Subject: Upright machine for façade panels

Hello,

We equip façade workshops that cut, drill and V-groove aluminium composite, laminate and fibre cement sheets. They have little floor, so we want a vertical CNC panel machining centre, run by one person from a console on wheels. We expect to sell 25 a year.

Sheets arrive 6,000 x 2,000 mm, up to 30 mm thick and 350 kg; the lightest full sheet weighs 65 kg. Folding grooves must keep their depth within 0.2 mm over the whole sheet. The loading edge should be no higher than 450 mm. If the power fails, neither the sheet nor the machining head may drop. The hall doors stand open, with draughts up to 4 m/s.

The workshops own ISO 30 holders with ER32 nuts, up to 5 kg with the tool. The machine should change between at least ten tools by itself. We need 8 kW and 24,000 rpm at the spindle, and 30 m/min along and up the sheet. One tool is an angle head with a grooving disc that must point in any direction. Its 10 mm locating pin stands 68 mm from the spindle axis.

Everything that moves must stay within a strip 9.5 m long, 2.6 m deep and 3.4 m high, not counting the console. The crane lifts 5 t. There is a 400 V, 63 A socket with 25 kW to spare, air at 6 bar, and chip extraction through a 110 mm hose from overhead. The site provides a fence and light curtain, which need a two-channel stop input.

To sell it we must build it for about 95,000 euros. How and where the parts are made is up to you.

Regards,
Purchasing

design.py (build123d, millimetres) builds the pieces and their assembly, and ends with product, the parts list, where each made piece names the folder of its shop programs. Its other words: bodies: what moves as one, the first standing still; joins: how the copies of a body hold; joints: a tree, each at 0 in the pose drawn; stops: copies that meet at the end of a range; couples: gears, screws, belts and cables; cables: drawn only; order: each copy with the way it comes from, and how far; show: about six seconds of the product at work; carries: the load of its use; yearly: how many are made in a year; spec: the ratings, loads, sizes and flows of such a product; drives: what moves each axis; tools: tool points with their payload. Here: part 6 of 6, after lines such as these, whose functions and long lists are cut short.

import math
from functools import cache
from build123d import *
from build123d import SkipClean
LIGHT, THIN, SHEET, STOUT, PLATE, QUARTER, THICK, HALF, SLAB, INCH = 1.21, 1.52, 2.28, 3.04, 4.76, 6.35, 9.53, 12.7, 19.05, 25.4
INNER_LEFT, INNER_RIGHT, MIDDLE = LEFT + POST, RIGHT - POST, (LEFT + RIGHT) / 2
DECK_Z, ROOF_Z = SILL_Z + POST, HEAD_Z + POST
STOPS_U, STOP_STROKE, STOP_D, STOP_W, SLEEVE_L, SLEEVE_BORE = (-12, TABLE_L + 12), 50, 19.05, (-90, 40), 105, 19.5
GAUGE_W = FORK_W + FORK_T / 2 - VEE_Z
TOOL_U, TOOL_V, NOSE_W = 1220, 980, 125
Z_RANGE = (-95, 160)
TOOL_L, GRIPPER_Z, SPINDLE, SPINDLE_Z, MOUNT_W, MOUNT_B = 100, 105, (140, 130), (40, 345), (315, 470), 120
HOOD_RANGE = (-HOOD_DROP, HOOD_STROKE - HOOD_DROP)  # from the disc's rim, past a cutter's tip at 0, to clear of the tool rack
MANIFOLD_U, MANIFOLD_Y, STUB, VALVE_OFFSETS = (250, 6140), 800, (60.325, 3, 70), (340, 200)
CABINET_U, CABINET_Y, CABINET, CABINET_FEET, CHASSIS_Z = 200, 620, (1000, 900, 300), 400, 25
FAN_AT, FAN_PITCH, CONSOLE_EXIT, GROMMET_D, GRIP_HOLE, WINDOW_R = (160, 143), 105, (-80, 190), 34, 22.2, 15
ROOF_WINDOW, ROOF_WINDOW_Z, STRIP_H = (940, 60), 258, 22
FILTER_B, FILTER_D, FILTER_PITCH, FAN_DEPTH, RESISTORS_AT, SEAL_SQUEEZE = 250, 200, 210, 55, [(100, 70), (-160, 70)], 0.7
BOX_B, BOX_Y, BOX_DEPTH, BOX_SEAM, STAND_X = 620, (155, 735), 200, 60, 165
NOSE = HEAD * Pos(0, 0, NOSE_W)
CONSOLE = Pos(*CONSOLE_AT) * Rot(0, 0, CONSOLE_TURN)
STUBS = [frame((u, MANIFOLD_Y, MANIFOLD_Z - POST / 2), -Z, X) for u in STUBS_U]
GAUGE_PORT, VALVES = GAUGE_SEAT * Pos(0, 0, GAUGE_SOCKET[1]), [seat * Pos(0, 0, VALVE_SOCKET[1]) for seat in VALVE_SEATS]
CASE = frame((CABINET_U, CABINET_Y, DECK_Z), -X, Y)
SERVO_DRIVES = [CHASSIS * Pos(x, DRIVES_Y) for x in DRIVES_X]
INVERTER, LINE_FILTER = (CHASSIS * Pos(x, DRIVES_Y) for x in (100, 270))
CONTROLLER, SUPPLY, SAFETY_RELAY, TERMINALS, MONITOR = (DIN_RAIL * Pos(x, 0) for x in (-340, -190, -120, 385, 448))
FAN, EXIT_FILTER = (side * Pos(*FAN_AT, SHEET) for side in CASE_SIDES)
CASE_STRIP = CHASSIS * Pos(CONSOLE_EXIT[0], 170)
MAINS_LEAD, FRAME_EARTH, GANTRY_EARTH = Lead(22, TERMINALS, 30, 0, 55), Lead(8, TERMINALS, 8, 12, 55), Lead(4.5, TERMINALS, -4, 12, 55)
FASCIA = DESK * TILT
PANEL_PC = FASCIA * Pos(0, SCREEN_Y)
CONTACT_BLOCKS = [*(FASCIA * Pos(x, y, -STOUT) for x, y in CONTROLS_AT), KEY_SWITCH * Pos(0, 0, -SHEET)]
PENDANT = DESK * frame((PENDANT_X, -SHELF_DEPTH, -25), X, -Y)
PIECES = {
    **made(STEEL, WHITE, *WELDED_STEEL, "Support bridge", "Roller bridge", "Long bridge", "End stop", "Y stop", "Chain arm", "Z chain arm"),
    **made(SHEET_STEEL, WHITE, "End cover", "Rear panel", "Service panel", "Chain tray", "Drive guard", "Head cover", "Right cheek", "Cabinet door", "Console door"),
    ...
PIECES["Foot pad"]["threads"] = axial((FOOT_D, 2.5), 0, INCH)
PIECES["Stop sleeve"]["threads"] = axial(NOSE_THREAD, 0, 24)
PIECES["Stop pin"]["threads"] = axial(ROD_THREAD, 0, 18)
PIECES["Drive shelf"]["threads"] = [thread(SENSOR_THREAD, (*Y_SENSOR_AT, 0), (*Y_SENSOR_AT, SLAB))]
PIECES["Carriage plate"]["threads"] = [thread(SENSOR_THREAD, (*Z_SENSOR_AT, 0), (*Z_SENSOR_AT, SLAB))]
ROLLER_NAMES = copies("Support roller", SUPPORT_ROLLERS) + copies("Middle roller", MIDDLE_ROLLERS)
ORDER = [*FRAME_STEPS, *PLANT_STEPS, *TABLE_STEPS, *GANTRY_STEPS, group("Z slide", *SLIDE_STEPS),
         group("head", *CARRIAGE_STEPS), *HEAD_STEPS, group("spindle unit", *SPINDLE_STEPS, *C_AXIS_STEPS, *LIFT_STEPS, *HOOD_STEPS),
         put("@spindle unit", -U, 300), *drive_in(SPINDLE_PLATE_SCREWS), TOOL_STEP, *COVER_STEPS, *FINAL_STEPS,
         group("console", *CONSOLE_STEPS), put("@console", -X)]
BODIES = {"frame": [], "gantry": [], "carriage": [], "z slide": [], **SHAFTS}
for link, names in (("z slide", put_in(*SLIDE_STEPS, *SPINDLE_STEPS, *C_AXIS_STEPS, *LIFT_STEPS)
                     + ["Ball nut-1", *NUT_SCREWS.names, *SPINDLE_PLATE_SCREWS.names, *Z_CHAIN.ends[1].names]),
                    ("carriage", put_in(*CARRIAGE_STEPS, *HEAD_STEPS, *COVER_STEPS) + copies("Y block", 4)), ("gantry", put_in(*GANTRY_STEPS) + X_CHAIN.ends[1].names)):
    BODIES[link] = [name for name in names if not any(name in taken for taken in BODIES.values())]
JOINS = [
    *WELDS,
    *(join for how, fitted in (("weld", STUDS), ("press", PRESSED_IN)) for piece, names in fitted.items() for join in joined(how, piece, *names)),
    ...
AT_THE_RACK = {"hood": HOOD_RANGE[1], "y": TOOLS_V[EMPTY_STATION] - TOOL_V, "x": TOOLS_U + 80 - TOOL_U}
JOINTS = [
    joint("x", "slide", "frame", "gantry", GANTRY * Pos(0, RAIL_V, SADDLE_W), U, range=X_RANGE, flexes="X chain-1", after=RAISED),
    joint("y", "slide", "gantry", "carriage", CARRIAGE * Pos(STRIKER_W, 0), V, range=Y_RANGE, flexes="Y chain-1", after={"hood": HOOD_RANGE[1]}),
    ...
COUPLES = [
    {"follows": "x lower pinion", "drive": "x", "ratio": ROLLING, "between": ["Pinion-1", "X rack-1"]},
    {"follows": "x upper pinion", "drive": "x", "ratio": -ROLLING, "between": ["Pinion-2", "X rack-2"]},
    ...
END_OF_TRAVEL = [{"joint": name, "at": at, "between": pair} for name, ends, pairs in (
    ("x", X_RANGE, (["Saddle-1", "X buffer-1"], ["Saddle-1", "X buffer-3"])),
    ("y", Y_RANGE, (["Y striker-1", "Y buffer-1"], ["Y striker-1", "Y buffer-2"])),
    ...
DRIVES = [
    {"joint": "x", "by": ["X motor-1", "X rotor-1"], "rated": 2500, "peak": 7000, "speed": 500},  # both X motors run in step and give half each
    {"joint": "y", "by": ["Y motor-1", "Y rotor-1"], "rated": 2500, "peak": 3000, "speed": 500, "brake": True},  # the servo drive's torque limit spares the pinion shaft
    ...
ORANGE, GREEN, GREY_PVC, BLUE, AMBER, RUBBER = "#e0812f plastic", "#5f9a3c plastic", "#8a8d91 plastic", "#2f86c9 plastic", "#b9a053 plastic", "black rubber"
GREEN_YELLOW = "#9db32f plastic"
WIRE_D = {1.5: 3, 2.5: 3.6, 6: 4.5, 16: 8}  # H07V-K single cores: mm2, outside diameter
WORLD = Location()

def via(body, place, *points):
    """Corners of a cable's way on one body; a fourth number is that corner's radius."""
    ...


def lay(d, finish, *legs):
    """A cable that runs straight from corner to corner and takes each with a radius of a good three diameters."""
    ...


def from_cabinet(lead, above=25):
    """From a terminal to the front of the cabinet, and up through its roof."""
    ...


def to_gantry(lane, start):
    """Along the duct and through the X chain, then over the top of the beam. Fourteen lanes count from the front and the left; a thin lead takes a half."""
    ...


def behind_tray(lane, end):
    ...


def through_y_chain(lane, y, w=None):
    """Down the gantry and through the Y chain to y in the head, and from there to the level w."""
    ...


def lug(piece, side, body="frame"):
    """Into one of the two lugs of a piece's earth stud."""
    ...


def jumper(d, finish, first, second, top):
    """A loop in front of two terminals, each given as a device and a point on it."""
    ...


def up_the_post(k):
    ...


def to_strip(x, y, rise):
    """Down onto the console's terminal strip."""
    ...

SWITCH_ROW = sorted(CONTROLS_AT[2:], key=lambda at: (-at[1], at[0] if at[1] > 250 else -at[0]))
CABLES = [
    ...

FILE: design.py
    *(jumper(5, GREEN, *ends, 210) for ends in (  # field bus and safe torque off
        ((CONTROLLER, -45, 45, 70), (SERVO_DRIVES[0], -6, 42, 170)), ((SERVO_DRIVES[4], -6, 78, 170), (INVERTER, -6, 42, 190)),
        ((SAFETY_RELAY, 10, 38, 95), (SERVO_DRIVES[4], -6, 60, 170)), *(((a, -6, 78, 170), (b, -6, 42, 170)) for a, b in zip(SERVO_DRIVES, SERVO_DRIVES[1:])))),
    lay(4, BLUE, via("frame", SUPPLY, (0, -45, 105), (0, -45, 190)), via("frame", FAN, (0, 0, -FAN_DEPTH - 50), (0, 0, -FAN_DEPTH))),

    # Earth leads
    *(lay(WIRE_D[section], GREEN_YELLOW, *legs) for section, *legs in (
        (16, via("frame", TERMINALS, (14, -12, 55), (14, -12, 95), (0, -75, 95)), lug("Chassis plate", 1)),
        (6, lug("Chassis plate", -1)[::-1], via("frame", CASE, (420, 60, 120), (250, 40, 200), (385, 40, 270)), lug("Cabinet door", 1)),
        (16, from_cabinet(FRAME_EARTH, 40), via("frame", WORLD, (INNER_LEFT + 60, 880, 1300)), lug("Corner post", -1)),
        (16, lug("Corner post", 1)[::-1], via("frame", WORLD, (INNER_LEFT + 30, 900, 1620), (INNER_LEFT + 165, 900, 1620)), lug("Service panel", -1)),
        (6, to_gantry(13.5, from_cabinet(GANTRY_EARTH)), behind_tray(13.5, 2250), lug("Gantry beam", 1, "gantry")),
        (6, lug("Gantry beam", -1, "gantry")[::-1], behind_tray(8.5, 1750)[1:], through_y_chain(8.5, -80)[1:], lug("Y chain bracket", 1, "carriage")))),

    # Console
    lay(12, RUBBER, via("frame", CASE_STRIP, (0, -10, STRIP_H), (0, -10, CONSOLE_EXIT[1] - CHASSIS_Z)), via("frame", CASE, (CONSOLE_EXIT[0], 6 - DECK_Z, CONSOLE_EXIT[1])),
        via("frame", WORLD, (-300, 1070, 6), (-900, 1070, 6, 200)), via("frame", CONSOLE, (STAND_X, 600, 6, 100), (STAND_X, 250, 6), (STAND_X, 0, 100)), up_the_post(1), to_strip(35, 0, 130)),
    lay(10, RUBBER, via("frame", PENDANT, (0, -200, 22), (0, -222, 22)),
        via("frame", CONSOLE, (-275, -370, 560, 120), (-535, -350, 230, 500), (-610, -240, 5, 150), (-750, -130, 5, 110), (-660, 400, 5, 200), (-250, 560, 5)),
        via("frame", CONSOLE, (-205, 440, 105)), up_the_post(0), to_strip(-35, 0, 130)),
    lay(6, RUBBER, to_strip(15, -12, 160)[::-1], via("frame", PANEL_PC, (15, -140, -141), (15, -140, -60))),
    lay(5, RUBBER, to_strip(-15, -12, 122)[::-1], via("frame", CONTACT_BLOCKS[0], (0, 0, -70), (0, 0, -45))),
    lay(4, RUBBER, to_strip(-15, 12, 100)[::-1], via("frame", CONTACT_BLOCKS[-1], (0, 0, -70), (0, 0, -45))),
    lay(4, RUBBER, via("frame", PANEL_PC, (-220, -140, -60), (-220, -140, -95)), via("frame", CONTACT_BLOCKS[1], (0, 0, -92), (0, 0, -45))),
    lay(3, BLUE, to_strip(0, -12, 122)[::-1], via("frame", FASCIA, (SWITCH_ROW[0][0] - 4, SWITCH_ROW[0][1], -80), (SWITCH_ROW[0][0] - 4, SWITCH_ROW[0][1], -STOUT - 45))),
    *(lay(3, BLUE, via("frame", FASCIA, (a[0] + 4, a[1], -STOUT - 45), (a[0] + 4, a[1], -80), (b[0] - 4, b[1], -80), (b[0] - 4, b[1], -STOUT - 45)))
      for a, b in zip(SWITCH_ROW, SWITCH_ROW[1:])),
]

CUTTING = TOOL_L - NOSE_W + 1  # the cutter leaves 1 mm of the panel's back skin
product = {
    "name": "Vertical CNC panel machining centre",
    "yearly": 25,
    "pieces": PIECES,
    "bodies": BODIES,
    "joins": JOINS,
    "joints": JOINTS,
    "couples": COUPLES,
    "stops": END_OF_TRAVEL,
    "drives": DRIVES,
    "tools": [{"on": "Tool holder-1", "at": list((NOSE * Pos(0, 0, -TOOL_L)).position), "payload_kg": 5}],
    # 400 V three-phase, 63 A, 16 mm2: supply inlet, main switch, terminal block, four breakers. From them:
    #   32 A in 6 mm2 through the line filter and two contactors in series to the five servo drives and the spindle inverter;
    #   16 A in 2.5 mm2 through a contactor to each vacuum pump; 6 A in 1.5 mm2 to the power supply.
    # Earth: from the terminal block in 16 mm2 to studs on chassis, frame and service panel, in 6 mm2 to cabinet door, gantry and head, and in every motor cable.
    # 24 V, 10 A from the power supply: controller, safety relay, standstill monitor, cabinet fan, valve boards, console, sensors, lubricator, spindle fan, brakes.
    # Lower X, upper X, Y, Z and C motors: servo drives 1 to 5, each by an orange power cable (4 x 1.5 mm2, C 4 x 1; Y and Z with a brake pair
    #   from the drive's brake output) and a green encoder cable. Spindle: inverter, four screened orange single cores of 4 mm2, which bend
    #   on nine diameters or more in every chain.
    # Braking resistor 1: inverter. Braking resistor 2: the Y drive's chopper, on the DC link that the five servo drives share; the sinking head returns 600 W for 4.5 s.
    # Zone valves: valve board 1, eight outputs (six lower ports singly, the upper ports in threes). Side stop valves: valve board 2.
    # Hood, tool release and taper blast valves: valve board 3, set by the head's I/O module at the end of the grey bus cable. The module also
    #   feeds the spindle fan and reads the limit sensors, the hood sensor and the spindle's drawbar, speed and heat sensors.
    # The tool release coil gets its +24 V only by its own lead from the standstill monitor, whose two contacts are open while the spindle turns.
    # The hood's closed-centre valve stops it where its sensor reads the height for the tool. No axis moves to the rack before that sensor
    #   reads "up", and no cut starts before both stop sensors read "back".
    # Home switches (through the lubricator's junction box), lubricator, tool setter, stop, vacuum and air sensors: controller.
    # The console cable joins the two terminal strips. Through it the stop buttons of console and pendant open the safety relay in two
    #   channels; it stops the drives, then drops the two drive contactors, and the brakes close. The pumps run on, so that the panel stays up.
    # The site's fence and light curtain keep people from gantry and tool; the curtain is wired into the same two channels at the cabinet's strip.
    "cables": CABLES,
    "order": ORDER,
    "show": [
        {"move": {"left stop": -STOP_STROKE, "right stop": -STOP_STROKE, "z": CUTTING, "spindle": 720}, "seconds": 0.6},
        {"move": {"y": 450, "spindle": 2160}, "seconds": 0.9},
        {"move": {"x": 2200, "c": 90, "spindle": 5040}, "seconds": 2.2},
        {"move": {"y": -150, "c": -90, "spindle": 6480}, "seconds": 1.1},
        {"move": {"z": Z_RANGE[1] - 20, "hood": HOOD_RANGE[1], "spindle": 7200}, "seconds": 0.7},
        {"move": {**AT_THE_RACK, "c": 0}, "seconds": 2.6},
        {"move": {"z": GAUGE_W - NOSE_W}, "seconds": 0.9},
    ],
    "carries": [{"on": ROLLER_NAMES, "newtons": 3430}],
    "spec": {"grams": 3600000,
             "volts": 400, "watts": 25000,
             "flows": [{"of": "air", "bar": 0.9, "in": list((VALVES[2] * Pos(0, -65, 45)).position), "out": list((STUBS[0] * Pos(STUB[2] - 5, 0)).position), "bore": 12}]},
}
